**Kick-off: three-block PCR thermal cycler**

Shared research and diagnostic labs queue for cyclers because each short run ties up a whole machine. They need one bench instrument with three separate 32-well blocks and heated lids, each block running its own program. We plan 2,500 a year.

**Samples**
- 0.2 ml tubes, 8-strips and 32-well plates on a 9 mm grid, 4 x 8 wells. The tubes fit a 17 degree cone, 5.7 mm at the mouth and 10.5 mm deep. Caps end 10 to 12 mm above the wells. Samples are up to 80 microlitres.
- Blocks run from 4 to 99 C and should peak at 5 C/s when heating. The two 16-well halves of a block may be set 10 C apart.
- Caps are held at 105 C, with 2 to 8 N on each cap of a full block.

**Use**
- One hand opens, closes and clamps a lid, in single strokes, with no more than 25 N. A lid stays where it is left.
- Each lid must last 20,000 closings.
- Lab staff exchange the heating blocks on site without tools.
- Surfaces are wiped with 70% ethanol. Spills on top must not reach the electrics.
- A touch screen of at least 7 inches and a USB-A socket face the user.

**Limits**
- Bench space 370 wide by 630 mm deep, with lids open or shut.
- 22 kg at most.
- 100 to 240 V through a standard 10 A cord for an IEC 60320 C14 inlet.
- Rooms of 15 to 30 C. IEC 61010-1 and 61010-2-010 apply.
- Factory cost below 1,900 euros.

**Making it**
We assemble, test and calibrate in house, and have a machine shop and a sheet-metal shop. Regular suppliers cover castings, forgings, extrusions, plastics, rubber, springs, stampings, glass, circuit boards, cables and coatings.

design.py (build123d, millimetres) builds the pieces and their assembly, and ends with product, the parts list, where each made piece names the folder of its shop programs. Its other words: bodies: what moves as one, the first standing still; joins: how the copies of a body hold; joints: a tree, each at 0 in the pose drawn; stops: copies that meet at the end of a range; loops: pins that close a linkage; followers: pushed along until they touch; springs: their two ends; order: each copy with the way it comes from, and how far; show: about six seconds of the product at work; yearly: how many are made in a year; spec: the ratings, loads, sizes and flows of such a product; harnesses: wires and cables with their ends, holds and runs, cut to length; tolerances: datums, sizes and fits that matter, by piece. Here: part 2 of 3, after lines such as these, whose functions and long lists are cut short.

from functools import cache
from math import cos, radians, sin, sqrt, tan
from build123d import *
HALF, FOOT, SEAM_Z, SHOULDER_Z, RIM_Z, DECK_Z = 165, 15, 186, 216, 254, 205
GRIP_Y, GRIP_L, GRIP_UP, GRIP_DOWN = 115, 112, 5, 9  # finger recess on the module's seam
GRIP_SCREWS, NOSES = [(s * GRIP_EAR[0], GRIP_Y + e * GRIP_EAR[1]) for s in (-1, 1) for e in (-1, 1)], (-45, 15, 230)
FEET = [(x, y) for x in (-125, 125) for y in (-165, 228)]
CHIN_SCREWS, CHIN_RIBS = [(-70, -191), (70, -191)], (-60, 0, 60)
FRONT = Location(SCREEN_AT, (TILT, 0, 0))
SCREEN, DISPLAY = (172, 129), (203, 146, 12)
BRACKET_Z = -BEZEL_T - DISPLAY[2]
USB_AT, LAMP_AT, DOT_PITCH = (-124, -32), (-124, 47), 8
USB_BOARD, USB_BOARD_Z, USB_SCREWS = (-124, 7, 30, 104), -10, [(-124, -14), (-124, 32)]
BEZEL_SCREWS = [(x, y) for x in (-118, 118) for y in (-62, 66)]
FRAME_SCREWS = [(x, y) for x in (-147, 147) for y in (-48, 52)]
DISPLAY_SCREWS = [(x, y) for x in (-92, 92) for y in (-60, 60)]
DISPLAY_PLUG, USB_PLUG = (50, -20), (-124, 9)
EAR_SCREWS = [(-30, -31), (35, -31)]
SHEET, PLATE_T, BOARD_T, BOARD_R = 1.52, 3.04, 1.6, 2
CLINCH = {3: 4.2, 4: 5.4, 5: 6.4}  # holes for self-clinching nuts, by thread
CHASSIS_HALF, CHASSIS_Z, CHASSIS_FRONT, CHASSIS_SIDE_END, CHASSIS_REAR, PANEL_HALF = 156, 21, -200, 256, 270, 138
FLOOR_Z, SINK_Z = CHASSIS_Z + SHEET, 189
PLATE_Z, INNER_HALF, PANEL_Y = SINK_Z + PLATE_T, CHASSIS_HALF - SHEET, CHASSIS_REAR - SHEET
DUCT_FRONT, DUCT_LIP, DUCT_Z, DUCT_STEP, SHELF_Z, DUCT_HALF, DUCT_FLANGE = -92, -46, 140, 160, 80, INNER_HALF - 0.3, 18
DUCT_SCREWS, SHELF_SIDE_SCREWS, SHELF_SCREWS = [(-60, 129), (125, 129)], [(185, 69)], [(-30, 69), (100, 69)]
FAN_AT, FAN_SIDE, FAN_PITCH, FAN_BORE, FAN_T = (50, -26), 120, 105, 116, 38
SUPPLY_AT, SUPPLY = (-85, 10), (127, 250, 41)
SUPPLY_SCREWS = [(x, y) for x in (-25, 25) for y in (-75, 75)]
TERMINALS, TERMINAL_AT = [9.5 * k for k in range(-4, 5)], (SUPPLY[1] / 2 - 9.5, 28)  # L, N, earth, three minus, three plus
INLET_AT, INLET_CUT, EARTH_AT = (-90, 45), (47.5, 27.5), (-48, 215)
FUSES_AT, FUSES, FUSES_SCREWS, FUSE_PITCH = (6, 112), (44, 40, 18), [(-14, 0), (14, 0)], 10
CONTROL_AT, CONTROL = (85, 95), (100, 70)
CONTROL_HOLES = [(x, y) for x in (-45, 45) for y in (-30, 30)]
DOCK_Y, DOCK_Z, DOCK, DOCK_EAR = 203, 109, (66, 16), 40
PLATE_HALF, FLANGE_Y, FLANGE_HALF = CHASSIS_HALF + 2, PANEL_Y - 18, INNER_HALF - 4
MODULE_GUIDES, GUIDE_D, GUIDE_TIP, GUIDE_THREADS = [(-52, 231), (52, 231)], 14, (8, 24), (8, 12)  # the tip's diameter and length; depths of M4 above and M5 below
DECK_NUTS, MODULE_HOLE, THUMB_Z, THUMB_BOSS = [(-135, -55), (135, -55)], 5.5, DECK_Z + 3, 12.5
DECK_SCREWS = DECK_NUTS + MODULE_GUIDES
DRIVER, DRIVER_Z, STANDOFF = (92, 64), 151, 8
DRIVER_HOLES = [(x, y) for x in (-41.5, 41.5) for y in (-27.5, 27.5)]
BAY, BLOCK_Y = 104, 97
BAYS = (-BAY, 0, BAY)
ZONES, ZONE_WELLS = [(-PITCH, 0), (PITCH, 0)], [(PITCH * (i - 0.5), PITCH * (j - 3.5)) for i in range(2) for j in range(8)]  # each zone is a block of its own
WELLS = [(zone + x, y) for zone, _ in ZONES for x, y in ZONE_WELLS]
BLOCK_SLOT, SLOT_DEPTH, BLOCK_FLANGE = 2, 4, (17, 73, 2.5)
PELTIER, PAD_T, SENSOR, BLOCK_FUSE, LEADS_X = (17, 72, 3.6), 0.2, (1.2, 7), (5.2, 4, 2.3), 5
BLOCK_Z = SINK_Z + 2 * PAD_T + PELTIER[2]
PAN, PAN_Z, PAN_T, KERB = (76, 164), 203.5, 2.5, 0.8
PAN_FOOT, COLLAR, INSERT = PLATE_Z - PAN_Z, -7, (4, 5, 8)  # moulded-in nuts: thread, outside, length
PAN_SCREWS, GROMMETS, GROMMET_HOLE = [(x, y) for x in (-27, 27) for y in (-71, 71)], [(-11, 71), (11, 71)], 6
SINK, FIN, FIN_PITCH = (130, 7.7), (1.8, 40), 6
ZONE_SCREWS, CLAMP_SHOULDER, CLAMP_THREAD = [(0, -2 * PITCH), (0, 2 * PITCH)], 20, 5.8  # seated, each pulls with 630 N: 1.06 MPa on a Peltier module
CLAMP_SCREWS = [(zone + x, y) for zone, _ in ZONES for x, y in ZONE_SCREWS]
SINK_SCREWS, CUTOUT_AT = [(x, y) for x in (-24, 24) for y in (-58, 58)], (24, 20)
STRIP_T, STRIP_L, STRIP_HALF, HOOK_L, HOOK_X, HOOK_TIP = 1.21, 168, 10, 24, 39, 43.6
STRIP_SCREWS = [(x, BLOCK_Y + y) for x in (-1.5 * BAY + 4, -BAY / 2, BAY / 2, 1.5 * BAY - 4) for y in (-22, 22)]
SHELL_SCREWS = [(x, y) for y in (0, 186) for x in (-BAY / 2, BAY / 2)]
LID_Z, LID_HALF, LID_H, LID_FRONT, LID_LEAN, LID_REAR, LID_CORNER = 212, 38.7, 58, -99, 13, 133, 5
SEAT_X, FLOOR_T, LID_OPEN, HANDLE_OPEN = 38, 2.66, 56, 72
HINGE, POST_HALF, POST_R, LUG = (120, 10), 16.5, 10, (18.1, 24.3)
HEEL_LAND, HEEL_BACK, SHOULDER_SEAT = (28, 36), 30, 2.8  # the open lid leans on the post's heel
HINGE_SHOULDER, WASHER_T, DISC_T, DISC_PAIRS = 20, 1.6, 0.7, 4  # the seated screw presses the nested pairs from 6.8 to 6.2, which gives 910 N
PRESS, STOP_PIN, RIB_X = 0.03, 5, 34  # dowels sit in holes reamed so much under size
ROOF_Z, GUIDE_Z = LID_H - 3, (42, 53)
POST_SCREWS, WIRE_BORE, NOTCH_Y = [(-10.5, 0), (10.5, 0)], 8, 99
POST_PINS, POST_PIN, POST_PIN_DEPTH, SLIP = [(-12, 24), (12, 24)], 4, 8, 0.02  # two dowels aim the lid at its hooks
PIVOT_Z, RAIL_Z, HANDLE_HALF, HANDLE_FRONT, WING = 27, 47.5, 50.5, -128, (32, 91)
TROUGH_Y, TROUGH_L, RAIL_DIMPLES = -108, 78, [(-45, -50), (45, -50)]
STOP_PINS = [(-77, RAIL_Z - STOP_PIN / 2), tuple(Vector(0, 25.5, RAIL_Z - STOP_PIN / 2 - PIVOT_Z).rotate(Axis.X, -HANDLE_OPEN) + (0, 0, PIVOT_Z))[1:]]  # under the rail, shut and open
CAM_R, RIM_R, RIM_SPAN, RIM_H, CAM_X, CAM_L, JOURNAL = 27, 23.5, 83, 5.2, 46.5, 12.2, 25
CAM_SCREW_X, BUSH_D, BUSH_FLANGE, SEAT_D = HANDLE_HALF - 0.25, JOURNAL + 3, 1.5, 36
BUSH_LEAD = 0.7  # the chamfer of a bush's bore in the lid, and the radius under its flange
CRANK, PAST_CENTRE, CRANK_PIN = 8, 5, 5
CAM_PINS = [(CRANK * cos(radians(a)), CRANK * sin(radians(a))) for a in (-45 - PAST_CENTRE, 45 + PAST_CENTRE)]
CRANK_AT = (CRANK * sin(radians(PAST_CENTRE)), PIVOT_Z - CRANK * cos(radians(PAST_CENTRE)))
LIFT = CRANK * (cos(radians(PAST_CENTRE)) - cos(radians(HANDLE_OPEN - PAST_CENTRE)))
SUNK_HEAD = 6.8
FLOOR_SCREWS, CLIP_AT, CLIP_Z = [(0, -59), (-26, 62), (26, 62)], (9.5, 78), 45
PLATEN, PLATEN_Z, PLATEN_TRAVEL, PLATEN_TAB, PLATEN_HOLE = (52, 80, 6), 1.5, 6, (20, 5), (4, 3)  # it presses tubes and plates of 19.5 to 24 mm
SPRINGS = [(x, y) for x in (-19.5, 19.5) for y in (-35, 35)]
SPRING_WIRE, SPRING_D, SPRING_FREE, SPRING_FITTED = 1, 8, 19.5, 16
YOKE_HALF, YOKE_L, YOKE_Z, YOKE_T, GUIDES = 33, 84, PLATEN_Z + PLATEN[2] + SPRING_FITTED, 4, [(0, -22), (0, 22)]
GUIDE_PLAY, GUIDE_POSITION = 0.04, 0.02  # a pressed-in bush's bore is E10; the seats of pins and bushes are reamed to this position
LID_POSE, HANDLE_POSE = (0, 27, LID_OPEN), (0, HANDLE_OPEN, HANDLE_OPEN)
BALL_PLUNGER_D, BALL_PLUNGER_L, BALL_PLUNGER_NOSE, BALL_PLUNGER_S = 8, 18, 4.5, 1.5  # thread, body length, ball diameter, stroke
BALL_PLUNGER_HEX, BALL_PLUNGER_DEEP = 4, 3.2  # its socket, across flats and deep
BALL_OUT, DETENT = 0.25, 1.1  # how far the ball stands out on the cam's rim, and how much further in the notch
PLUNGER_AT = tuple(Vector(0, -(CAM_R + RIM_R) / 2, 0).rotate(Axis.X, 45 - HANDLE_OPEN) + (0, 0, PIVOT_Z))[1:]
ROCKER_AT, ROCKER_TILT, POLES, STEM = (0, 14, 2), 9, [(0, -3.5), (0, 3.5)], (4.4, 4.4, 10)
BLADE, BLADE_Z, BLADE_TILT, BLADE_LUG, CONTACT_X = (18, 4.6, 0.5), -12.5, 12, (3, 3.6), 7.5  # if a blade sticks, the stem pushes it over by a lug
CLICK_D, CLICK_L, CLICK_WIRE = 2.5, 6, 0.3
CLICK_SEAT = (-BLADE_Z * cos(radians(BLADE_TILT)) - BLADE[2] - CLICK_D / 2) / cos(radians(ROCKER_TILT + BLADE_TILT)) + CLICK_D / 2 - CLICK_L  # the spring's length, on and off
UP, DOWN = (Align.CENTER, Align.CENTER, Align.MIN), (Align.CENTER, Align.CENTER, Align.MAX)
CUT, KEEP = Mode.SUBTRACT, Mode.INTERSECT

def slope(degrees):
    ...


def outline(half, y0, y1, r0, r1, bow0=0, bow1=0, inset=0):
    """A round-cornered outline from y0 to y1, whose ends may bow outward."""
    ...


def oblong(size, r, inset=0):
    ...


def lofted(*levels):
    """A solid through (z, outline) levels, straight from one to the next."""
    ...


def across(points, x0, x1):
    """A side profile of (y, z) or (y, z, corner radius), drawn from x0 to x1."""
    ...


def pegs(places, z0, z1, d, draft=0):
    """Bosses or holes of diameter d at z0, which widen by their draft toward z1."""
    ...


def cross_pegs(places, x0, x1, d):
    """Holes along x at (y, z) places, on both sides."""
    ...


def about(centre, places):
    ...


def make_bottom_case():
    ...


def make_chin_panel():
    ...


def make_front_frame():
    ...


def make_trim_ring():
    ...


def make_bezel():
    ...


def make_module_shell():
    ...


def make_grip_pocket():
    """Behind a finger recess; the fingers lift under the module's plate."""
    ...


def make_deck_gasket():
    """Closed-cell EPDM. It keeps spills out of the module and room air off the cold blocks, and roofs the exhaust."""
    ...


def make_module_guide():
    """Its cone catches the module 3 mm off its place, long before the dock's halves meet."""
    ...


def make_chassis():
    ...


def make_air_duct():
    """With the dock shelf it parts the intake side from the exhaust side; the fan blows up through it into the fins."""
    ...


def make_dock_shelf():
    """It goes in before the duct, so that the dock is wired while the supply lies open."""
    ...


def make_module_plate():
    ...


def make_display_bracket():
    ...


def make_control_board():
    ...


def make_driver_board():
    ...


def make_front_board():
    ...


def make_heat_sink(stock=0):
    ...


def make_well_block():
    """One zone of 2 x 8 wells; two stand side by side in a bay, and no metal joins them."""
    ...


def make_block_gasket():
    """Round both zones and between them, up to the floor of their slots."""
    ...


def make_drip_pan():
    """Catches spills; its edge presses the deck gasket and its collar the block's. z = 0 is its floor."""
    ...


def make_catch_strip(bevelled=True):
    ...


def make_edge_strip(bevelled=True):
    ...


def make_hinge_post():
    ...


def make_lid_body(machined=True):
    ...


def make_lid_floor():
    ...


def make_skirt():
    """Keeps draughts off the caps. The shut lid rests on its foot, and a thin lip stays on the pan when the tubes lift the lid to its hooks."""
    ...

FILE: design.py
def make_platen():
    with BuildPart() as platen:
        with BuildSketch() as blank:
            Rectangle(*PLATEN[:2])
            with Locations((0, PLATEN[1] / 2)):
                Rectangle(PLATEN_TAB[0], 2 * PLATEN_TAB[1])
            fillet(blank.vertices(), 2.4)
        extrude(amount=PLATEN[2])
        add(pegs(WELLS, 0, PLATEN_HOLE[1], PLATEN_HOLE[0]) + pegs(SPRINGS, 0, PLATEN[2], 3), mode=CUT)  # it bears on the caps' rims; its back is whole under the heater
    return platen.part


def yoke_section():
    """The whole of it: a web, and at each edge the groove for a crank pin; the lower lips stop the platen."""
    top, low, groove = YOKE_Z + YOKE_T, PLATEN_Z + PLATEN[2] + PLATEN_TRAVEL, (CRANK_AT[1] - CRANK_PIN / 2 - 0.1, CRANK_AT[1] + CRANK_PIN / 2 + 0.1)
    half = [(YOKE_HALF, top), (YOKE_HALF, groove[1]), (27.3, groove[1]), (27.3, groove[0]), (YOKE_HALF, groove[0]), (YOKE_HALF, low), (24, low), (24, YOKE_Z)]
    return half + [(-x, z) for x, z in reversed(half)]


def make_yoke():
    with BuildPart() as yoke:
        with BuildSketch(Plane.XZ):
            Polygon(*yoke_section(), align=None)
        extrude(amount=YOKE_L / 2, both=True)
        add(pegs(SPRINGS, YOKE_Z, YOKE_Z + YOKE_T, 4.2) + pegs(GUIDES, YOKE_Z, YOKE_Z + YOKE_T, 8), mode=CUT)
    return yoke.part


def make_handle(machined=True):
    frame = lambda z: outline(HANDLE_HALF, HANDLE_FRONT, CAM_R + 9, 11, 2, inset=(z - RAIL_Z) * slope(1.5))
    window = lambda z: outline(LID_HALF + 0.9, LID_FRONT + 9.3, 60, 6, 6, inset=(RAIL_Z - z) * slope(1.5))
    lean = (RAIL_Z - PIVOT_Z + CAM_R) * slope(0.7)
    with BuildPart() as handle:
        add(lofted((RAIL_Z, frame(RAIL_Z)), (LID_H, frame(LID_H))))
        add(lofted((RAIL_Z, window(RAIL_Z)), (LID_H, window(LID_H))), mode=CUT)
        fillet(handle.edges().group_by(Axis.Z)[-1], 1.5)
        add(across([(-140, 0), (CAM_R + 0.4, 0), (CAM_R + 0.4, RAIL_Z), (CAM_R, LID_H + 0.01, 10), (-140, LID_H + 0.01)], -60, 60), mode=KEEP)
        for z, way in ((LID_H, 1), (RAIL_Z, -1)):  # finger troughs
            with BuildPart(Plane((0, TROUGH_Y, z + way * 8.5), z_dir=(1, 0, 0)), mode=CUT) as trough:
                Cylinder(12, TROUGH_L + 7)
                fillet(trough.edges().filter_by(GeomType.CIRCLE), 11.5)
        with BuildPart() as cheek:
            with BuildSketch(Plane.YZ.offset(40)):
                with Locations((0, PIVOT_Z)):
                    Circle(CAM_R)
                Polygon((-CAM_R, PIVOT_Z), (CAM_R, PIVOT_Z), (CAM_R + 0.4, RAIL_Z), (-CAM_R - 0.4, RAIL_Z), align=None)
            extrude(amount=12)
            with BuildSketch(Plane.XZ):
                low = PIVOT_Z - CAM_R
                Polygon((CAM_X - 1, low), (HANDLE_HALF - lean, low), (HANDLE_HALF, RAIL_Z), (CAM_X - 1 - lean, RAIL_Z), align=None)
            extrude(amount=40, both=True, mode=KEEP)
            mirror(about=Plane.YZ)
        add(pegs(RAIL_DIMPLES, RAIL_Z + 3, RAIL_Z, 2.8, 3), mode=CUT)
        if machined:
            with Locations((0, 0, RAIL_Z)):
                Box(2 * CAM_X, 80, 60, align=DOWN, mode=CUT)
            add(cross_pegs([CRANK_AT], 40, 60, CRANK_PIN + SLIP), mode=CUT)
            with Locations(*[Plane((s * CAM_SCREW_X, 0, PIVOT_Z), z_dir=(s, 0, 0)) for s in (-1, 1)]):
                CounterSinkHole(1.7, SUNK_HEAD / 2, 6, counter_sink_angle=90)
    return handle.part


def make_latch_cam(machined=True):
    """Its rim runs under the hook. z = 0 lies on the handle's cheek; either pin hole serves, so one cam fits both sides."""
    web, hub, notch = 1.8, CAM_X - SEAT_X - 2.7, DETENT + (sqrt(2) - 1) * BALL_PLUNGER_NOSE / 2
    ray = lambda r, a: (r * cos(radians(a)), r * sin(radians(a)))
    with BuildPart() as cam:
        with BuildSketch():
            Circle(CAM_R)
            Polygon((0, 0), ray(40, -RIM_SPAN), (40, -40), (40, 40), ray(40, RIM_SPAN), align=None, mode=KEEP)
            Circle(20)
        extrude(amount=web)
        with BuildSketch(Plane.XY.offset(web)):
            Circle(CAM_R)
            Polygon((0, 0), ray(40, -RIM_SPAN), (40, -40), (40, 40), ray(40, RIM_SPAN), align=None, mode=KEEP)
            Circle(RIM_R, mode=CUT)
            for s in (-1, 1):  # lead-in
                Polygon(ray(RIM_R - 0.6, s * (RIM_SPAN - 10)), ray(RIM_R + 1.6, s * (RIM_SPAN + 1)), ray(RIM_R - 3, s * (RIM_SPAN + 1)), align=None, mode=CUT)
        extrude(amount=RIM_H - web, taper=1)
        add(across([(-notch, RIM_H), (0, RIM_H - notch), (notch, RIM_H)], RIM_R - 1, CAM_R + 1), mode=CUT)  # for the plunger's ball
        add(pegs([(0, 0)], hub, web, 35, 2))  # the wave washer bears on this ring
        add(pegs([(0, 0)], web, hub, 29, 2), mode=CUT)
        add(pegs([(0, 0)], CAM_L, web, JOURNAL - 0.25, 0.5))
        with BuildSketch(Plane.XY.offset(CAM_L)):
            Circle(JOURNAL / 2 - 2.2)
            for pin in CAM_PINS:
                SlotCenterPoint(Vector(pin) / 2, pin, 6, mode=CUT)
            with Locations(*CAM_PINS):
                Circle(3.9, mode=CUT)
        extrude(amount=web - CAM_L, taper=2, mode=CUT)
        for places, d, cored in ((CAM_PINS, CRANK_PIN + SLIP, 3.8), ([(0, 0)], 3, 1.8)):
            add(pegs(places, 0, CAM_L, d) if machined else pegs(places, 0, CAM_L, cored, 1), mode=CUT)
    return cam.part


def make_cam_bush():
    """The wave washer keeps its flange on the lid's wall."""
    with BuildPart() as bush:
        Cylinder(35 / 2, BUSH_FLANGE, align=UP)
        Cylinder(BUSH_D / 2 + 0.04, 3.5, align=DOWN)
        fillet(bush.edges().filter_by(GeomType.CIRCLE).group_by(Axis.Z)[1].sort_by(SortBy.RADIUS)[0], BUSH_LEAD)
        add(pegs([(0, 0)], -3.5, BUSH_FLANGE, JOURNAL + 0.1, 0.5), mode=CUT)
    return bush.part


def make_platen_spring():
    with BuildPart() as coil:
        Cylinder(SPRING_D / 2, SPRING_FITTED, align=UP)
        Cylinder(SPRING_D / 2 - SPRING_WIRE, SPRING_FITTED, align=UP, mode=CUT)
    return coil.part


# ---------------------------------------------------------------- bought parts
def screw(d, length, head, high, tip=0, key=0):
    """A pan head with a cross recess, or a button head for a key; a tapping screw has a point."""
    with BuildPart() as part:
        Cylinder(head / 2, high, align=UP)
        fillet(part.edges().group_by(Axis.Z)[-1], high * 0.55)
        with BuildSketch(Plane.XY.offset(high)):
            for turn in (0,) if key else (0, 90):
                RegularPolygon(key / 2, 6, major_radius=False) if key else Rectangle(d * 0.9, d / 5, turn)
        extrude(amount=-high / 2, mode=CUT)
        Cylinder(d / 2, length, align=DOWN)
        chamfer(part.edges().group_by(Axis.Z)[0], tip or d * 0.12)
    return part.part


def socket_screw(key, *profile):
    """Turned from (radius, z) points, from the head's top down to the tip."""
    with BuildPart() as part:
        with BuildSketch(Plane.XZ):
            Polygon((0, profile[0][1]), *profile, (0, profile[-1][1]), align=None)
        revolve(axis=Axis.Z)
        with BuildSketch(Plane.XY.offset(profile[0][1])):
            RegularPolygon(key / 2, 6, major_radius=False)
        extrude(amount=-key / 2, mode=CUT)
    return part.part


def cap_screw(d, length):
    head = 1.5 * d + 1
    return socket_screw(d - 1, (head / 2, d), (head / 2, 0), (d / 2, 0), (d / 2, -length))


def sunk_screw(length):
    return socket_screw(2, (3.36, 0), (1.5, -1.86), (1.5, -length))


def shoulder_screw(key, head, high, d, length, thread, reach):
    return socket_screw(key, (head / 2, length + high), (head / 2, length), (d / 2, length), (d / 2, 0), (thread / 2, 0), (thread / 2, -reach))


def ring(bore, *steps):
    """A washer, bush, standoff or pin, from (diameter, z0, z1) steps."""
    with BuildPart() as part:
        for d, z0, z1 in steps:
            add(pegs([(0, 0)], z0, z1, d))
        if bore:
            Cylinder(bore / 2, 100, mode=CUT)
    return part.part


def make_flanged_bush():
    """6 x 8 x 10, as pressed in; its flange seats on z = 0."""
    with BuildPart() as bush:
        Cylinder(4, 9, align=DOWN)
        chamfer(bush.edges().filter_by(GeomType.CIRCLE).sort_by(Axis.Z)[0], 0.5, 0.5 * slope(30), reference=bush.faces().filter_by(GeomType.CYLINDER)[0])
        Cylinder(6, 1, align=UP)
        Cylinder((6 + GUIDE_PLAY) / 2, 30, mode=CUT)
        bore, rim = bush.edges().filter_by(GeomType.CIRCLE).group_by(Axis.Z)[-1].sort_by(SortBy.RADIUS)
        chamfer(bore, 0.3)
        fillet(rim, 0.2)
    return bush.part


def disc_spring(outside, bore, t, high):
    with BuildPart() as disc:
        with BuildSketch(Plane.XZ):
            Polygon((outside / 2, 0), (outside / 2, t), (bore / 2, high), (bore / 2, high - t), align=None)
        revolve(axis=Axis.Z)
    return disc.part


def make_wave_washer():
    wave = lambda r: Edge.make_spline([(r * cos(a), r * sin(a), 0.4 + 0.4 * cos(3 * a)) for a in (radians(10 * i) for i in range(36))], periodic=True)
    with BuildPart() as washer:
        extrude(Face.make_surface_from_curves(wave(25.3 / 2), wave(35 / 2)), amount=0.4, dir=(0, 0, 1))
    return washer.part


def make_insert():
    return ring(INSERT[0], (INSERT[1], -INSERT[2], 0))


def make_nut(high):
    with BuildPart() as nut:
        with BuildSketch():
            RegularPolygon(3.5, 6, major_radius=False)
        extrude(amount=3.2)
        Cylinder(3.3, high, align=UP)  # a lock nut's collar holds a nylon ring
        Cylinder(2, high, align=UP, mode=CUT)
    return nut.part


def make_thumb_screw():
    with BuildPart() as thumb:
        add(ring(0, (4, -25, 0), (8, 0, 6), (16, 6, 9.5)))
        with Locations((0, 0, 6)), PolarLocations(8.2, 24):
            Cylinder(0.6, 3.5, align=UP, mode=CUT)  # knurl
    return thumb.part


def make_pull_dowel():
    with BuildPart() as dowel:
        Cylinder(CRANK_PIN / 2, 22, align=UP)
        add(pegs([(0, 0)], 16, 22, 3), mode=CUT)
    return dowel.part


def make_ball_plunger_body():
    r = BALL_PLUNGER_NOSE / 2
    lip = 0.12 * r
    mouth = sqrt(r**2 - (r - BALL_PLUNGER_S - lip) ** 2) + 0.02
    with BuildPart() as body:
        with Locations((0, 0, -BALL_PLUNGER_L / 2)):
            Cylinder(BALL_PLUNGER_D / 2, BALL_PLUNGER_L)
        chamfer(body.edges().filter_by(GeomType.CIRCLE), 0.08 * BALL_PLUNGER_D)
        with Locations((0, 0, -lip / 2)):
            Cylinder(mouth, lip, mode=CUT)  # rolled in, keeps the ball
        with Locations((0, 0, -lip - 0.3 * BALL_PLUNGER_L)):
            Cylinder(r + 0.05, 0.6 * BALL_PLUNGER_L, mode=CUT)  # room for the spring
        with BuildSketch(Plane.XY.offset(-BALL_PLUNGER_L)):
            RegularPolygon(BALL_PLUNGER_HEX / 2, 6, major_radius=False)
        extrude(amount=BALL_PLUNGER_DEEP, mode=CUT)
    return body.part


def make_ball_plunger_ball():
    with BuildPart() as ball:
        with Locations((0, 0, BALL_PLUNGER_S - BALL_PLUNGER_NOSE / 2)):
            Sphere(BALL_PLUNGER_NOSE / 2)
    return ball.part


def make_fuse_block():
    """Two screw terminals feed its bus; each fuse has a tab at the back."""
    with BuildPart() as block:
        Box(*FUSES, align=UP)
        with Locations((0, -9, FUSES[2])), GridLocations(FUSE_PITCH, 1, 4, 1):
            Box(4, 11, 9, align=UP)
        with Locations((0, FUSES[1] / 2, FUSES[2] / 2)), GridLocations(FUSE_PITCH, 1, 4, 1):
            Box(0.8, 16, 6.3)
        add(pegs(FUSES_SCREWS, 0, 5, 4), mode=CUT)
    return block.part


def make_foot():
    with BuildPart() as foot:
        Cone(12.5, 15, FOOT, align=DOWN)
        fillet(foot.edges().group_by(Axis.Z)[0], 1.5)
        add(pegs([(0, 0)], 0, -FOOT, 5.3) + pegs([(0, 0)], -4.2, -FOOT, 11), mode=CUT)
    return foot.part


def make_wire_clip():
    with BuildPart() as clip:
        with BuildSketch(Plane.XZ):
            Rectangle(14.5, 2.6, align=(Align.MIN, Align.MIN))
            with Locations((0, 2.7)):
                Circle(2.7)
                Circle(1.5, mode=CUT)
        extrude(amount=5, both=True)
        add(pegs([(CLIP_AT[0], 0)], 0, 3, 4.4), mode=CUT)
    return clip.part


def fan_holes():
    return [(x * FAN_PITCH / 2, y * FAN_PITCH / 2) for x in (-1, 1) for y in (-1, 1)]


def make_fan_frame():
    with BuildPart() as frame:
        with BuildSketch(Plane.XY, Plane.XY.offset(FAN_T - 5)):
            RectangleRounded(FAN_SIDE, FAN_SIDE, 6)
        extrude(amount=5)
        Cylinder(FAN_SIDE / 2 - 0.2, FAN_T, align=UP)
        Cylinder(FAN_BORE / 2 - 0.2, FAN_T, align=UP, mode=CUT)
        Cylinder(27, 4.5, align=UP)
        with PolarLocations(42.5, 4):
            Box(33, 4.6, 4.5, align=UP)
        add(pegs(fan_holes(), 0, FAN_T, 4.3), mode=CUT)
    return frame.part


def make_fan_rotor():
    with BuildPart() as rotor:
        add(pegs([(0, 0)], 4.9, FAN_T - 0.5, 54))
        with PolarLocations(40, 5), Locations(Location((0, 0, 21), (38, 0, 0))):
            Box(40, 44, 1.5)
        add(pegs([(0, 0)], 0, FAN_T, FAN_BORE - 3), mode=KEEP)
    return rotor.part


def make_supply():
    w, length, h = SUPPLY
    with BuildPart() as supply:
        Box(w, length, 1.5, align=UP)
        with Locations((0, -8.5, 0)):
            Box(w, length - 17, h, align=UP)
        with Locations((0, TERMINAL_AT[0], 0)):
            Box(87, 15, TERMINAL_AT[1], align=UP)
            with GridLocations(9.5, 1, 10, 1):
                Box(1.5, 15, 36, align=UP)  # barriers between the screw terminals
        with Locations((0, 0, h)), GridLocations(12, 70, 9, 3):
            Box(5, 55, 2, mode=CUT)  # vents
        add(pegs(SUPPLY_SCREWS, 0, 4, 4), mode=CUT)
    return supply.part


def make_inlet():
    """IEC 60320 C14 with fuse drawer and two-pole switch; z = 0 is the panel's outside."""
    with BuildPart() as inlet:
        extrude(oblong((31, 51.5), 2), 3, dir=(0, 0, 1))
        extrude(oblong((INLET_CUT[1] - 0.4, INLET_CUT[0] - 0.4), 2.3), -24, dir=(0, 0, 1))
        with BuildSketch(Plane.XY.offset(3)):
            Polygon((-12.3, -21.8), (12.3, -21.8), (12.3, -10.2), (7.3, -5.2), (-7.3, -5.2), (-12.3, -10.2), align=None)
        extrude(amount=-16.5, mode=CUT)
        with Locations((-7, -15.5, -14), (7, -15.5, -14), (0, -11.5, -14)):
            Box(2, 4, 15.5, align=UP)
        with Locations((0, -11.5, -24), (-4, 17.5, -24), (4, 17.5, -24)):
            Box(0.8, 4.8, 8, align=DOWN)  # tabs: earth, and live and neutral behind fuse and switch
        with Locations((0, 14, 3)):
            Box(19.2, 13, 18, mode=CUT)
        end, floor = BLADE[0] / 2 + 0.2, BLADE_Z - 3
        half = [(1, floor), (CONTACT_X, floor), *[(x, BLADE_Z - x * slope(BLADE_TILT)) for x in (CONTACT_X, end)], (end, 0)]
        with BuildSketch(*[Plane.XZ.shift_origin((0, 0, ROCKER_AT[2])).offset(-ROCKER_AT[1] - y) for _, y in POLES]):  # each pole's room, with rest, fulcrum and contact
            Polygon((0, BLADE_Z), *half, *[(-x, z) for x, z in reversed(half)], align=None)
        extrude(amount=BLADE[1] / 2 + 0.2, both=True, mode=CUT)
        with Locations((0, 0.3, 3)):
            Box(24, 8, 1, align=UP)
        with BuildSketch(Plane.XZ):
            Polygon((-14.5, -SHEET - 0.05), (-13.3, -8.5), (13.3, -8.5), (14.5, -SHEET - 0.05), align=None)  # snaps
            Rectangle(25, 30, mode=CUT)
        extrude(amount=4, both=True)
    return inlet.part


def make_rocker():
    with BuildPart() as rocker:
        with BuildSketch(Plane.XZ):
            Polygon((-8.8, 3.2), (0, 1.8), (8.8, 3.2), (8.2, -3), (-8.2, -3), align=None)
        extrude(amount=6.3, both=True)
        with Locations(*POLES):  # stems that guide the plungers
            Box(*STEM, align=DOWN)
            Cylinder(CLICK_D / 2 + 0.05, STEM[2], align=DOWN, mode=CUT)
    return rocker.part


def make_rocker_plunger():
    with BuildPart() as plunger:
        Cylinder(CLICK_D / 2, CLICK_L - CLICK_D / 2, align=DOWN)
        with Locations((0, 0, CLICK_D / 2 - CLICK_L)):
            Sphere(CLICK_D / 2)
    return plunger.part


def make_contact_blade():
    with BuildPart() as blade:
        Box(*BLADE, align=UP)
        with GridLocations(2 * BLADE_LUG[0] + BLADE[2], 1, 2, 1):
            Box(BLADE[2], BLADE[1] / 3, BLADE_LUG[1], align=UP)
    return blade.part


def dock_half(plug):
    """A blind-mate drawer connector, whose contacts float 1 mm in their shell; z = 0 seats on the sheet, and the wires leave at z = -10."""
    with BuildPart() as half:
        Box(2 * DOCK_EAR + 10, DOCK[1], 3, align=UP)
        Box(*DOCK, 10, align=DOWN)
        Box(*DOCK, 11 if plug else 16.8, align=UP)
        with Locations((0, 0, 11 if plug else 16.8)):
            Box(60, 10, 10, align=UP) if plug else Box(60.4, 10.4, 10.5, align=DOWN, mode=CUT)
        end = half.faces().sort_by(Axis.Z)[-1]
        chamfer((end.outer_wire() if plug else end.inner_wires()[0]).edges(), 1.5)  # lead-in
        add(pegs([(-DOCK_EAR, 0), (DOCK_EAR, 0)], 0, 3, 3.4), mode=CUT)
    return half.part


def make_display():
    with BuildPart() as display:
        Box(*DISPLAY, align=UP)
        add(pegs(DISPLAY_SCREWS, 0, 6, 3), mode=CUT)
        with Locations(DISPLAY_PLUG):
            Box(12.4, 5.8, 7, align=DOWN)
    return display.part


def make_usb_socket():
    with BuildPart() as socket:
        extrude(oblong((6.6, 14), 1.2), -USB_BOARD_Z, dir=(0, 0, 1))
        with Locations((0, 0, -USB_BOARD_Z)):
            Box(5.1, 12.5, 8.7, align=DOWN, mode=CUT)  # USB-A
        with Locations((1, 0, 0)):
            Box(1.8, 11, -USB_BOARD_Z - 0.6, align=UP)
    return socket.part


def make_lamp():
    with BuildPart() as lamp:
        Cylinder(2.4, 0.4 - USB_BOARD_Z, align=UP)
        fillet(lamp.edges().group_by(Axis.Z)[-1], 1)
    return lamp.part


def slab(*size, holes=()):
    with BuildPart() as part:
        Box(*size, align=UP)
        if holes:
            add(pegs(holes, 0, size[2], 4.5), mode=CUT)
    return part.part


def make_cutout():
    with BuildPart() as switch:
        Box(10, 7, 1.3, align=UP)
        with Locations((0, 8, 0)):
            Box(10, 9, 4.5, align=UP)
        Cylinder(1.8, 4, mode=CUT)
    return switch.part


def make_heater():
    with BuildPart() as heater:
        Box(30, PLATEN[1] - 2, 0.5, align=UP)
        with Locations((0, PLATEN[1] / 2 - 4, 0)):
            Box(18, 6, 3.5, align=UP)  # thermal fuse and thermistor
    return heater.part


# ---------------------------------------------------------------- where things stand
def swing(y, z, degrees):
    return Pos(0, y, z) * Rot(-degrees, 0, 0) * Pos(0, -y, -z)


def at(frames, places, z, turn=Rot()):
    return [frame * Pos(x, y, z) * turn for frame in frames for x, y in places]


def outward(frames, places, x):
    """On both sides, at (y, z) places, with z pointing outward."""
    return [frame * Pos(s * x, y, z) * Rot(0, s * 90, 0) for frame in frames for y, z in places for s in (-1, 1)]


FLIP, BASE, MIDDLE = Rot(180, 0, 0), [Pos()], [(0, 0)]
BAY_AT = [Pos(x, BLOCK_Y, 0) for x in BAYS]
POSTS = at(BAY_AT, [(0, HINGE[0])], LID_Z + HINGE[1])
LIDS = [bay * Pos(0, 0, LID_Z) * swing(*HINGE, a) for bay, a in zip(BAY_AT, LID_POSE)]
HANDLES = [lid * swing(0, PIVOT_Z, a) for lid, a in zip(LIDS, HANDLE_POSE)]
YOKES = [lid * Pos(0, 0, LIFT if a else 0) for lid, a in zip(LIDS, HANDLE_POSE)]
PLATENS = at(YOKES, MIDDLE, PLATEN_Z)
CAMS = [p * Plane((s * CAM_X, 0, PIVOT_Z), (0, -1, -1), (-s, 0, 0)).location for p in HANDLES for s in (-1, 1)]
SUPPLY_ON, CONTROL_ON = Pos(*SUPPLY_AT, FLOOR_Z), Pos(*CONTROL_AT, CHASSIS_Z + STANDOFF)
DRIVERS_ON = [Pos(x, FLANGE_Y + PLATE_T - STANDOFF, DRIVER_Z) * Rot(90, 0, 0) for x in BAYS]
PANEL = Pos(0, CHASSIS_REAR, 0) * Rot(90, 0, 0)
INLET_ON = Plane((INLET_AT[0], CHASSIS_REAR, INLET_AT[1]), (0, 0, 1), (0, 1, 0)).location * Rot(0, 0, 180)
ROCKER_ON = INLET_ON * Location(ROCKER_AT, (0, -ROCKER_TILT, 0))
CLICKS, BLADES = at([ROCKER_ON], POLES, -CLICK_SEAT), at([INLET_ON * Pos(ROCKER_AT)], POLES, BLADE_Z, Rot(0, BLADE_TILT, 0))
FAN_ON, SOCKET_ON, PLUG_ON = Pos(*FAN_AT, DUCT_Z - SHEET) * FLIP, Pos(0, DOCK_Y, SHELF_Z), Pos(0, DOCK_Y, DOCK_Z) * FLIP
DOCK_EARS, BLOCKS, FUSES_ON = [(-DOCK_EAR, 0), (DOCK_EAR, 0)], at(BAY_AT, ZONES, BLOCK_Z), Pos(*FUSES_AT, FLOOR_Z)
DISC_X, SIDEWAYS = LUG[1] + WASHER_T, Rot(0, 90, 0)  # the right lug is braked; the left one only turns on its screw
DISC_STACK = POST_HALF - SHOULDER_SEAT + HINGE_SHOULDER - WASHER_T - DISC_X
DISCS = [Pos(DISC_X + (k + k % 2) * DISC_STACK / DISC_PAIRS, 0, 0) * Rot(0, 90 - 180 * (k % 2), 0) * Pos(0, 0, z) for k in range(DISC_PAIRS) for z in (0, DISC_T)]
BALLS = [p for lid, a in zip(LIDS, HANDLE_POSE) for p in outward([lid], [PLUNGER_AT], CAM_X - RIM_H - BALL_PLUNGER_S + (DETENT if a else 0))]
CLAMP_STACK = SINK_Z - SINK[1] - 0.8 - (BLOCK_Z - CLAMP_SHOULDER)
EARTH_ON, EARTH_RINGS = Pos(*EARTH_AT, FLOOR_Z), (0.5, 4.6)  # the inlet's earth goes on first, under a nut of its own

if __name__ == "__main__":
    lid_body, handle, cam, lid_floor, skirt, platen, yoke = make_lid_body(), make_handle(), make_latch_cam(), make_lid_floor(), make_skirt(), make_platen(), make_yoke()
    post, pan, block, gasket, sink, strip, edge_strip = make_hinge_post(), make_drip_pan(), make_well_block(), make_block_gasket(), make_heat_sink(), make_catch_strip(), make_edge_strip()
    driver, platen_spring, heater, cutout, clip, foot = make_driver_board(), make_platen_spring(), make_heater(), make_cutout(), make_wire_clip(), make_foot()
    m3x6, m3x8, m3x10, m4x8, m4x10, m5x16 = screw(3, 6, 5.6, 2.4), screw(3, 8, 5.6, 2.4), screw(3, 10, 5.6, 2.4), screw(4, 8, 8, 3.1), screw(4, 10, 8, 3.1), screw(5, 16, 9.5, 3.7)
    button, m4x5, thumb_screw, retainer = screw(3, 6, 5.7, 1.65, key=2), screw(4, 5, 7.6, 2.2, key=2.5), make_thumb_screw(), ring(4, (8, 0, 0.8))
    tapping, short_tapping, long_tapping, fan_screw = screw(2.9, 9.5, 5.5, 2.4, 1), screw(2.9, 8, 5.5, 2.4, 1), screw(2.9, 13, 5.5, 2.4, 1), screw(4.8, 9.5, 9.1, 4, 1.8)
    post_screw, guide_screw, floor_screw, cam_screw = cap_screw(4, 12), cap_screw(5, 12), sunk_screw(10), sunk_screw(12)
    hinge_screw, m3_shoulder = shoulder_screw(3, 10, 4.5, 6, HINGE_SHOULDER, 5, 9.5), shoulder_screw(2.5, 7, 3, 4, CLAMP_SHOULDER, 3, 5)
    hinge_spring, washer, friction_washer, wave_washer = disc_spring(12.5, 6.2, DISC_T, 1), ring(6.4, (12, 0, WASHER_T)), ring(6.4, (18, 0, WASHER_T)), make_wave_washer()
    clamp_spring, clamp_washer, strip_standoff, block_fuse = ring(4.2, (8, 0, CLAMP_STACK)), ring(4.3, (9, 0, 0.8)), ring(3, (CLINCH[3], 0, DECK_Z - SINK_Z)), slab(*BLOCK_FUSE)
    sheet_nut, deck_nut, foot_nut = (ring(d, (body, 0, high), (CLINCH[d], -0.9, 0)) for d, body, high in ((3, 6.3, 1.5), (4, 7.9, 2), (5, 8.7, 2)))
    standoff, insert, grommet = ring(3, (CLINCH[3], 0, STANDOFF)), make_insert(), ring(3.3, (10, -1.5, 0), (GROMMET_HOLE, 0, PLATE_T), (10, PLATE_T, PLATE_T + 1.5))
    cam_bush, guide_bush, plunger, ball, module_guide, pocket = make_cam_bush(), make_flanged_bush(), make_ball_plunger_body(), make_ball_plunger_ball(), make_module_guide(), make_grip_pocket()
    guide_pin, crank_pin, stop_pin, post_pin, sensor = ring(0, (6, 0, 32)), make_pull_dowel(), ring(0, (STOP_PIN, 0, 10)), ring(0, (POST_PIN, 0, 12)), ring(0, (SENSOR[0], 0, SENSOR[1] + 1))
    peltier, pad = slab(*PELTIER, holes=ZONE_SCREWS), slab(*PELTIER[:2], PAD_T, holes=ZONE_SCREWS)
    rocker_plunger, rocker_spring, blade = make_rocker_plunger(), ring(CLICK_D - 2 * CLICK_WIRE, (CLICK_D, 0, CLICK_SEAT)), make_contact_blade()
    assembly = Compound(children=[
        Pos() * make_chassis(),  # Chassis-1
        Pos() * make_bottom_case(),  # Bottom case-1
        Pos() * make_chin_panel(),  # Chin panel-1
        *[p * m3x10 for p in at(BASE, CHIN_SCREWS, FOOT, FLIP)],  # Chin screw
        *[p * sheet_nut for p in at(BASE, CHIN_SCREWS, FLOOR_Z)],  # Chin nut
        *[p * foot for p in at(BASE, FEET, FOOT)],  # Foot
        *[p * m5x16 for p in at(BASE, FEET, FOOT - 4.2, FLIP)],  # Foot screw
        *[p * foot_nut for p in at(BASE, FEET, FLOOR_Z)],  # Foot nut
        SUPPLY_ON * make_supply(),  # Power supply-1
        *[p * m4x5 for p in at(BASE, about(SUPPLY_AT, SUPPLY_SCREWS), CHASSIS_Z, FLIP)],  # Supply screw
        INLET_ON * make_inlet(),  # Mains inlet-1
        ROCKER_ON * make_rocker(),  # Mains rocker-1
        *[p * rocker_plunger for p in CLICKS],  # Rocker plunger
        *[p * rocker_spring for p in CLICKS],  # Rocker spring
        *[p * blade for p in BLADES],  # Contact blade
        Pos(*EARTH_AT, CHASSIS_Z) * ring(0, (4, 0, 16)),  # Earth stud-1
        EARTH_ON * ring(4.3, (8, 0, EARTH_RINGS[0])),  # Earth washer-1
        EARTH_ON * Pos(0, 0, EARTH_RINGS[0] + 0.9) * make_nut(3.2),  # Earth nut-1
        EARTH_ON * Pos(0, 0, EARTH_RINGS[1] + 0.9) * make_nut(5),  # Bonding nut-1
        FUSES_ON * make_fuse_block(),  # Fuse block-1
        *[p * m4x5 for p in at([FUSES_ON], FUSES_SCREWS, -SHEET, FLIP)],  # Fuse block screw
        CONTROL_ON * make_control_board(),  # Control board-1
        *[p * standoff for p in at([CONTROL_ON], CONTROL_HOLES, -STANDOFF) + at(DRIVERS_ON, DRIVER_HOLES, -STANDOFF)],  # Board standoff
        *[p * button for p in at([CONTROL_ON], CONTROL_HOLES, BOARD_T) + at(DRIVERS_ON, DRIVER_HOLES, BOARD_T)],  # Board screw
        Pos() * make_air_duct(),  # Air duct-1
        Pos() * make_dock_shelf(),  # Dock shelf-1
        *[p * m3x6 for p in outward(BASE, DUCT_SCREWS + SHELF_SIDE_SCREWS, CHASSIS_HALF) + at([PANEL], SHELF_SCREWS, 0, FLIP)],  # Duct screw
        *[p * FLIP * sheet_nut for p in outward(BASE, DUCT_SCREWS + SHELF_SIDE_SCREWS, INNER_HALF - SHEET) + at([PANEL], SHELF_SCREWS, 2 * SHEET, FLIP)],  # Duct nut
        *[p * module_guide for p in at(BASE, MODULE_GUIDES, SHELF_Z)],  # Module guide
        *[p * guide_screw for p in at(BASE, MODULE_GUIDES, SHELF_Z - SHEET, FLIP)],  # Guide screw
        FAN_ON * make_fan_frame(),  # Fan-1
        FAN_ON * make_fan_rotor(),  # Fan rotor-1
        *[p * fan_screw for p in at([FAN_ON], fan_holes(), -SHEET, FLIP)],  # Fan screw
        SOCKET_ON * dock_half(False),  # Dock socket-1
        PLUG_ON * dock_half(True),  # Dock plug-1
        *[p * m3x8 for p in at([SOCKET_ON, PLUG_ON], DOCK_EARS, 3)],  # Dock screw
        *[p * sheet_nut for p in at([SOCKET_ON], DOCK_EARS, -SHEET, FLIP) + at([PLUG_ON], DOCK_EARS, -PLATE_T, FLIP)],  # Dock nut
        FRONT * make_front_frame(),  # Front frame-1
        FRONT * make_trim_ring(),  # Trim ring-1
        FRONT * make_bezel(),  # Bezel-1
        FRONT * make_display_bracket(),  # Display bracket-1
        FRONT * Pos(0, 0, BRACKET_Z) * make_display(),  # Display-1
        FRONT * Pos(*USB_BOARD[:2], USB_BOARD_Z) * Rot(0, 180, 0) * make_front_board(),  # Front board-1
        FRONT * Pos(*USB_AT, USB_BOARD_Z) * make_usb_socket(),  # USB socket-1
        FRONT * Pos(*LAMP_AT, USB_BOARD_Z) * make_lamp(),  # Power lamp-1
        *[p * short_tapping for p in at([FRONT], USB_SCREWS, USB_BOARD_Z - BOARD_T, FLIP)],  # Front board screw

        *[p * tapping for p in at([FRONT], BEZEL_SCREWS + FRAME_SCREWS, BRACKET_Z - SHEET, FLIP)],  # Front screw
        *[p * m3x6 for p in at([FRONT], DISPLAY_SCREWS, BRACKET_Z - SHEET, FLIP)],  # Display screw
        *[p * m3x6 for p in outward([FRONT], EAR_SCREWS, CHASSIS_HALF)],  # Bracket screw
        *[p * FLIP * sheet_nut for p in outward([FRONT], EAR_SCREWS, INNER_HALF - SHEET)],  # Bracket nut
        Pos() * make_module_plate(),  # Module plate-1
        Pos() * make_module_shell(),  # Module shell-1
        *[p * tapping for p in at(BASE, SHELL_SCREWS, SINK_Z, FLIP)],  # Shell screw
        Pos(0, 0, PLATE_Z) * make_deck_gasket(),  # Deck gasket-1
        *[Pos(0, GRIP_Y, 0) * Rot(0, 0, turn) * pocket for turn in (180, 0)],  # Grip pocket
        *[p * long_tapping for p in at(BASE, GRIP_SCREWS, SINK_Z - 2, FLIP)],  # Grip screw
        *[p * thumb_screw for p in at(BASE, DECK_SCREWS, THUMB_Z)],  # Deck screw
        *[p * retainer for p in at(BASE, DECK_SCREWS, PLATE_Z + 1)],  # Retaining washer
        *[p * deck_nut for p in at(BASE, DECK_NUTS, SINK_Z - SHEET, FLIP)],  # Deck nut
        *[p * driver for p in DRIVERS_ON],  # Driver board
        *[p * sink for p in at(BAY_AT, MIDDLE, SINK_Z)],  # Heat sink
        *[p * m3x8 for p in at(BAY_AT, SINK_SCREWS, PLATE_Z)],  # Sink screw
        *[p * cutout for p in at(BAY_AT, [CUTOUT_AT], SINK_Z)],  # Sink thermostat
        *[p * m3x8 for p in at(BAY_AT, [CUTOUT_AT], SINK_Z + 1.3)],  # Thermostat screw
        *[p * pad for p in at(BAY_AT, ZONES, SINK_Z) + at(BAY_AT, ZONES, BLOCK_Z - PAD_T)],  # Graphite pad
        *[p * peltier for p in at(BAY_AT, ZONES, SINK_Z + PAD_T)],  # Peltier module
        *[p * block for p in BLOCKS],  # Well block
        *[p * sensor for p in at(BLOCKS, [(0, BLOCK_FLANGE[1] / 2 + 1)], BLOCK_FLANGE[2] / 2, Rot(90, 0, 0))],  # Block thermistor
        *[p * block_fuse for p in at(BLOCKS, [(LEADS_X, (BLOCK_FLANGE[1] + BLOCK_FUSE[1]) / 2)], 0.1)],  # Block fuse
        *[p * clamp_washer for p in at(BAY_AT, CLAMP_SCREWS, SINK_Z - SINK[1], FLIP)],  # Clamp washer
        *[p * clamp_spring for p in at(BLOCKS, ZONE_SCREWS, -CLAMP_SHOULDER)],  # Clamp disc spring
        *[p * m3_shoulder for p in at(BLOCKS, ZONE_SCREWS, 0, FLIP)],  # Clamp screw
        *[p * gasket for p in at(BAY_AT, MIDDLE, BLOCK_Z + BLOCK_FLANGE[2])],  # Block gasket
        *[p * grommet for p in at(BAY_AT, GROMMETS, SINK_Z)],  # Lead grommet
        *[p * pan for p in at(BAY_AT, MIDDLE, PAN_Z)],  # Drip pan
        *[p * insert for p in at(BAY_AT, PAN_SCREWS, PLATE_Z, FLIP)],  # Pan insert
        *[p * m4x10 for p in at(BAY_AT, PAN_SCREWS, SINK_Z, FLIP)],  # Pan screw
        *[Pos(s * BAY / 2, BLOCK_Y, DECK_Z) * strip for s in (-1, 1)],  # Catch strip
        *[Pos(s * 1.5 * BAY, BLOCK_Y, DECK_Z) * Rot(0, 0, 90 - 90 * s) * edge_strip for s in (-1, 1)],  # Edge strip
        *[p * button for p in at(BASE, STRIP_SCREWS, DECK_Z + STRIP_T)],  # Strip screw
        *[p * strip_standoff for p in at(BASE, STRIP_SCREWS, SINK_Z)],  # Strip standoff
        *[p * post for p in POSTS],  # Hinge post
        *[p * post_screw for p in at(BAY_AT, about((0, HINGE[0]), POST_SCREWS), SINK_Z, FLIP)],  # Post screw
        *[p * post_pin for p in at(BAY_AT, about((0, HINGE[0]), POST_PINS), PLATE_Z + POST_PIN_DEPTH, FLIP)],  # Post pin
        *[p * guide_bush for p in at(BAY_AT, [(0, HINGE[0])], SINK_Z, FLIP) + at(POSTS, MIDDLE, POST_R)],  # Wire bush
        *[p * friction_washer for p in at(POSTS, [(POST_HALF, 0)], 0, SIDEWAYS)],  # Friction washer
        *[p * washer for p in at(POSTS, [(LUG[1], 0), (DISC_X + DISC_STACK, 0)], 0, SIDEWAYS)],  # Hinge washer
        *[p * disc * hinge_spring for p in POSTS for disc in DISCS],  # Hinge disc spring
        *[p * hinge_screw for p in outward(POSTS, MIDDLE, POST_HALF - SHOULDER_SEAT)],  # Hinge screw
        *[p * lid_body for p in LIDS],  # Lid body
        *[p * lid_floor for p in LIDS],  # Lid floor
        *[p * floor_screw for p in at(LIDS, FLOOR_SCREWS, 0, FLIP)],  # Floor screw
        *[p * skirt for p in LIDS],  # Skirt
        *[p * guide_pin for p in at(LIDS, GUIDES, GUIDE_Z[1] - 32)],  # Guide pin
        *[p * stop_pin for p in outward(LIDS, STOP_PINS, RIB_X)],  # Stop pin
        *[p * cam_bush for p in outward(LIDS, [(0, PIVOT_Z)], SEAT_X)],  # Cam bush
        *[p * wave_washer for p in outward(LIDS, [(0, PIVOT_Z)], SEAT_X + BUSH_FLANGE)],  # Wave washer
        *[p * plunger for p in outward(LIDS, [PLUNGER_AT], CAM_X - RIM_H - BALL_OUT)],  # Ball plunger
        *[p * ball for p in BALLS],  # Plunger ball
        *[p * clip for p in at(LIDS, [(0, CLIP_AT[1])], CLIP_Z, FLIP)],  # Wire clip
        *[p * m4x8 for p in at(LIDS, [CLIP_AT], CLIP_Z - 2.6, FLIP)],  # Clip screw
        *[p * handle for p in HANDLES],  # Handle
        *[p * cam for p in CAMS],  # Latch cam
        *[p * cam_screw for p in outward(HANDLES, [(0, PIVOT_Z)], CAM_SCREW_X)],  # Cam screw
        *[p * crank_pin for p in outward(HANDLES, [CRANK_AT], 28)],  # Crank pin
        *[p * yoke for p in YOKES],  # Yoke
        *[p * guide_bush for p in at(YOKES, GUIDES, YOKE_Z + YOKE_T)],  # Guide bush
        *[p * platen for p in PLATENS],  # Platen
        *[p * heater for p in at(PLATENS, MIDDLE, PLATEN[2])],  # Lid heater
        *[p * m3_shoulder for p in at(PLATENS, SPRINGS, PLATEN[2])],  # Platen screw
        *[p * platen_spring for p in at(PLATENS, SPRINGS, PLATEN[2])],  # Platen spring
    ])


# ---------------------------------------------------------------- the product
def xyz(frame, x=0, y=0, z=0):
    return [round(v, 3) for v in (frame * Pos(x, y, z)).position]


def way(frame, x=0, y=0, z=0):
    return [round(b - a, 4) for a, b in zip(frame.position, (frame * Pos(x, y, z)).position)]


def some(name, count, group=0, first=1):
    """The copies of one group (a bay, mostly), with count copies in each group."""
    return [f"{name}-{group * count + first + i}" for i in range(count)]


def one(name, k):
    return f"{name}-{k + 1}"


def put(copies, direction, travel):
    return {"put": [copies] if isinstance(copies, str) else copies, "from": direction, "travel": travel}


def from_sides(name, k, travel):
    return [put(copy, [s, 0, 0], travel) for copy, s in zip(some(name, 2, k), (-1, 1))]


def side_nuts(name, count=4, first=1):
    """Half on each side, pressed in from between the flanges."""
    return [put(some(name, count, first=first)[k::2], [s, 0, 0], 8) for k, s in enumerate((1, -1))]


def thread(d, pitch, z0, z1, x=0, y=0, male=False):
    return {"male": male, "d": d, "pitch": pitch, "from": [x, y, z0], "to": [x, y, z1]}


def made(name, material, finish, **more):
    return {name: {"folder": name.lower().replace(" ", "_"), "material": material, "finish": finish, **more}}


def bought(name, what, material=None, finish=None, grams=None, **more):
    return {name: {"bought": what, **({"material": material, "finish": finish, "grams": grams} if material else {}), **more}}


WHITE, SILVER, GALVANISED = "#e4e4e2 plastic", "#b4b6b9 paint", "galvanised steel DX51D"
FAN, INLET = "axial fan 120 x 120 x 38, 24 V, 185 m3/h", "IEC appliance inlet with switch and fuse, C14, 10 A, snap-in, 1.5 mm, rocker 3 N, on coils 9 free, 0.8 N/mm"
DETENT_UNIT = "ball plunger M8 x 18, socket, steel, 15 to 30 N"
PIECES = [
    *[made(name, "PC-ABS V0", WHITE) for name in ("Bottom case", "Chin panel", "Front frame", "Module shell", "Grip pocket")],
    made("Trim ring", "PC-ABS V0", "#1c1c30 plastic"),
    made("Bezel", "PC-ABS V0", "#454547 plastic"),
    *[made(name, GALVANISED, "zinc steel") for name in ("Chassis", "Air duct", "Dock shelf", "Display bracket")],
    made("Module plate", "aluminium 5052-H32", "aluminium"),
    made("Module guide", "aluminium 6061-T6", "aluminium"),
    made("Deck gasket", "foam", "black foam"),
    *[made(name, "FR4", "green plastic") for name in ("Control board", "Driver board", "Front board")],
    made("Heat sink", "aluminium 6063-T6", "aluminium"),
    made("Well block", "aluminium 6061-T6", "grey anodised aluminium"),
    made("Block gasket", "silicone", "dark grey rubber"),
    made("Drip pan", "PPS-GF40", "#d6d6d2 plastic"),
    *[made(name, "stainless steel 304", "#5c5c5e paint") for name in ("Catch strip", "Edge strip")],  # the paint is a PTFE coat, on which the cams run
    made("Hinge post", "aluminium 6061-T6", "#e4e4e2 paint"),
    made("Lid body", "aluminium A380", SILVER),
    made("Lid floor", "aluminium 5052-H32", "aluminium"),
    made("Skirt", "silicone", "black rubber"),
    made("Platen", "aluminium 6061-T6", "aluminium"),
    made("Yoke", "aluminium 6061-T6", "aluminium"),
    made("Handle", "aluminium A356", "#c6c8cb paint"),
    made("Latch cam", "zinc", "nickel"),
    made("Cam bush", "acetal (POM)", "dark grey plastic"),
    made("Platen spring", "spring steel", "steel"),
    *[bought(name, what) for what, names in {
        "ISO7045 M3x6": ("Duct screw", "Display screw", "Bracket screw"), "ISO7045 M3x8": ("Sink screw", "Thermostat screw", "Dock screw"),
        "ISO7045 M3x10": ("Chin screw",), "ISO7045 M4x8": ("Clip screw",), "ISO7045 M4x10": ("Pan screw",), "ISO7045 M5x16": ("Foot screw",),
        "CLINCH M3": ("Chin nut", "Duct nut", "Dock nut", "Bracket nut"), "CLINCH M4": ("Deck nut",), "STANDOFF M3x16": ("Strip standoff",),
        "ISO7380 M3x6": ("Strip screw", "Board screw"), "ISO7380 M4x5": ("Supply screw", "Fuse block screw"), "ISO4762 M4x12": ("Post screw",), "ISO4762 M5x12": ("Guide screw",),
        "ISO10642 M3x10": ("Floor screw",), "ISO10642 M3x12": ("Cam screw",), "TAPPING 2.9x9.5": ("Front screw", "Shell screw"), "TAPPING 2.9x13": ("Grip screw",),
        "TAPPING 2.9x8": ("Front board screw",), "TAPPING 4.8x9.5": ("Fan screw",), "CLINCH M5": ("Foot nut",), "STUD M4x16": ("Earth stud",),
        "ISO4032 M4": ("Earth nut",), "ISO10511 M4": ("Bonding nut",), "STANDOFF M3x8": ("Board standoff",), "INSERT M4x8": ("Pan insert",),
        "ISO7089 M6": ("Hinge washer",), "ISO7089 M4": ("Clamp washer",), "ISO2338 6x32": ("Guide pin",), "ISO2338 4x12": ("Post pin",), "ISO2338 5x10": ("Stop pin",),
    }.items() for name in names],
    bought("Friction washer", "friction washer M6, 6.4 x 18 x 1.6, resin-bonded fabric", "phenolic laminate", "brown plastic", 0.5),
    bought("Earth washer", "toothed lock washer DIN 6798 A, M4, 4.3 x 8 x 0.5", "spring steel", "zinc steel", 0.15),
    bought("Deck screw", "knurled thumb screw M4 x 25, with collar, head 16 x 9.5, DIN 464", "stainless steel 304", "stainless steel", 10, threads=[thread(4, 0.7, 0, -25, male=True)]),
    bought("Retaining washer", "push-on retaining washer for M4, 8 x 0.8, nylon", "pa6", "white plastic", 0.04),
    bought("Crank pin", "pull dowel 5 x 22, with M3, ISO 8735", "hardened steel", "steel", 3, threads=[thread(3, 0.5, 16, 22)]),
    # Hinge, clamp, platen and cam screws and the plungers go in with thread locker, which no join names
    bought("Hinge screw", "shoulder screw 6 x 20, M5, ISO 7379, 12.9", "alloy steel", "blackened steel", 8, threads=[thread(5, 0.8, 0, -9.5, male=True)]),
    *[bought(name, "shoulder screw 4 x 20, M3, stainless", "stainless steel 304", "stainless steel", 3, threads=[thread(3, 0.5, 0, -5, male=True)]) for name in ("Platen screw", "Clamp screw")],
    bought("Ball plunger", DETENT_UNIT, "mild steel", "blackened steel", 5, threads=[thread(BALL_PLUNGER_D, 1.25, 0, -BALL_PLUNGER_L, male=True)]),
    bought("Plunger ball", DETENT_UNIT, "hardened steel", "bright steel", 0.4),
    bought("Hinge disc spring", "disc spring DIN 2093 A, 12.5 x 6.2 x 0.7, 660 N", "spring steel 51CrV4", "blackened steel", 0.5, flexible=True),
    bought("Clamp disc spring", "disc spring stack DIN 2093 A, 8 x 4.2 x 0.4, six sets of three, 8.4 free, 630 N at 7.5", "spring steel 51CrV4", "blackened steel", 2),
    bought("Wave washer", "wave spring washer 25 x 35 x 0.4, for 25 mm shaft, 60 N", "spring steel", "bright steel", 1.4),
    *[bought(name, "flanged plain bush 6 x 8 x 10, flange 12, plastic", "filled pa6 with solid lubricant", "dark grey plastic", 0.4) for name in ("Guide bush", "Wire bush")],
    bought("Lead grommet", "rubber grommet for a 6 mm hole, 3.3 bore, 3 mm panel", "rubber", "black rubber", 0.3),
    bought("Fuse block", "fuse block, 4 ways, 40 A bus, with mini blade fuses 3 x 10 A and 3 A, 32 V", "pa6", "black plastic", 45, threads=[thread(4, 0.7, 0, 5, x, y) for x, y in FUSES_SCREWS]),
    bought("Wire clip", "nylon P-clip 3 mm, 10 wide, M4, black", "pa6", "black plastic", 0.5),
    bought("Foot", "rubber foot 30 x 15, screw hole M5, 21 kg", "rubber", "black rubber", 11),
    bought("Fan", FAN, "pbt, glass-filled", "black plastic", 180),
    bought("Fan rotor", FAN, "pbt, glass-filled", "dark grey plastic", 124),
    bought("Mains inlet", INLET, "pa6", "black plastic", 26),
    bought("Mains rocker", INLET, "pc", "black plastic", 1.5),
    bought("Rocker plunger", INLET, "pbt, glass-filled", "white plastic", 0.04),
    bought("Rocker spring", INLET, "spring steel", "steel", 0.04),
    bought("Contact blade", INLET, "copper", "silver", 0.4),
    bought("Power supply", "enclosed power supply 24 V 750 W, 31 A, 100 to 240 V, 250 x 127 x 41", "aluminium", "aluminium", 1600, threads=[thread(4, 0.7, 0, 4, x, y) for x, y in SUPPLY_SCREWS]),
    bought("Dock socket", "floating drawer connector socket, 12 contacts, 15 A", "pbt, glass-filled", "black plastic", 35),
    bought("Dock plug", "drawer connector plug, 12 contacts, 15 A", "pbt, glass-filled", "black plastic", 35),
    bought("Display", "touch display module 8.4 inch, 800 x 600, serial, 5 V 4 W", "glass", "#123f73 plastic", 480, threads=[thread(3, 0.5, 0, 6, x, y) for x, y in DISPLAY_SCREWS]),
    bought("USB socket", "USB-A socket, upright, 10 mm", "stainless steel 304", "nickel", 2),
    bought("Power lamp", "LED 5 mm, white, 10 mA, on a spacer", "pc", "white plastic", 0.3),
    bought("Peltier module", "Peltier module for cycling, edge sealed, 17 x 72 x 3.6, two holes, 24 V 84 W", "alumina", "white ceramic", 18),
    bought("Graphite pad", "graphite thermal pad 17 x 72 x 0.2, two holes, adhesive on both faces", "graphite", "dark grey", 0.3),
    bought("Block thermistor", "NTC thermistor probe 10 k, 1.2 x 8", "stainless steel 304", "stainless steel", 0.05),
    bought("Block fuse", "thermal fuse 139 C, 1 A, radial, 5.2 x 4 x 2.3", "pps", "black plastic", 0.2),
    bought("Sink thermostat", "bimetal thermostat TO-220, 75 C, opens when hot, 1.5 A", "pps", "black plastic", 2),
    bought("Lid heater", "foil heater 24 V 36 W with thermistor and thermal fuse 139 C", "polyimide", "#b9772b plastic", 4),
]

bodies, joints, stops, loops, followers, springs, joins, stack_steps, pan_steps, lid_steps = {"base": []}, [], [], [], [], [], [], [], [], []
ABOVE, BELOW, AHEAD, BEHIND = [0, 0, 1], [0, 0, -1], [0, -1, 0], [0, 1, 0]
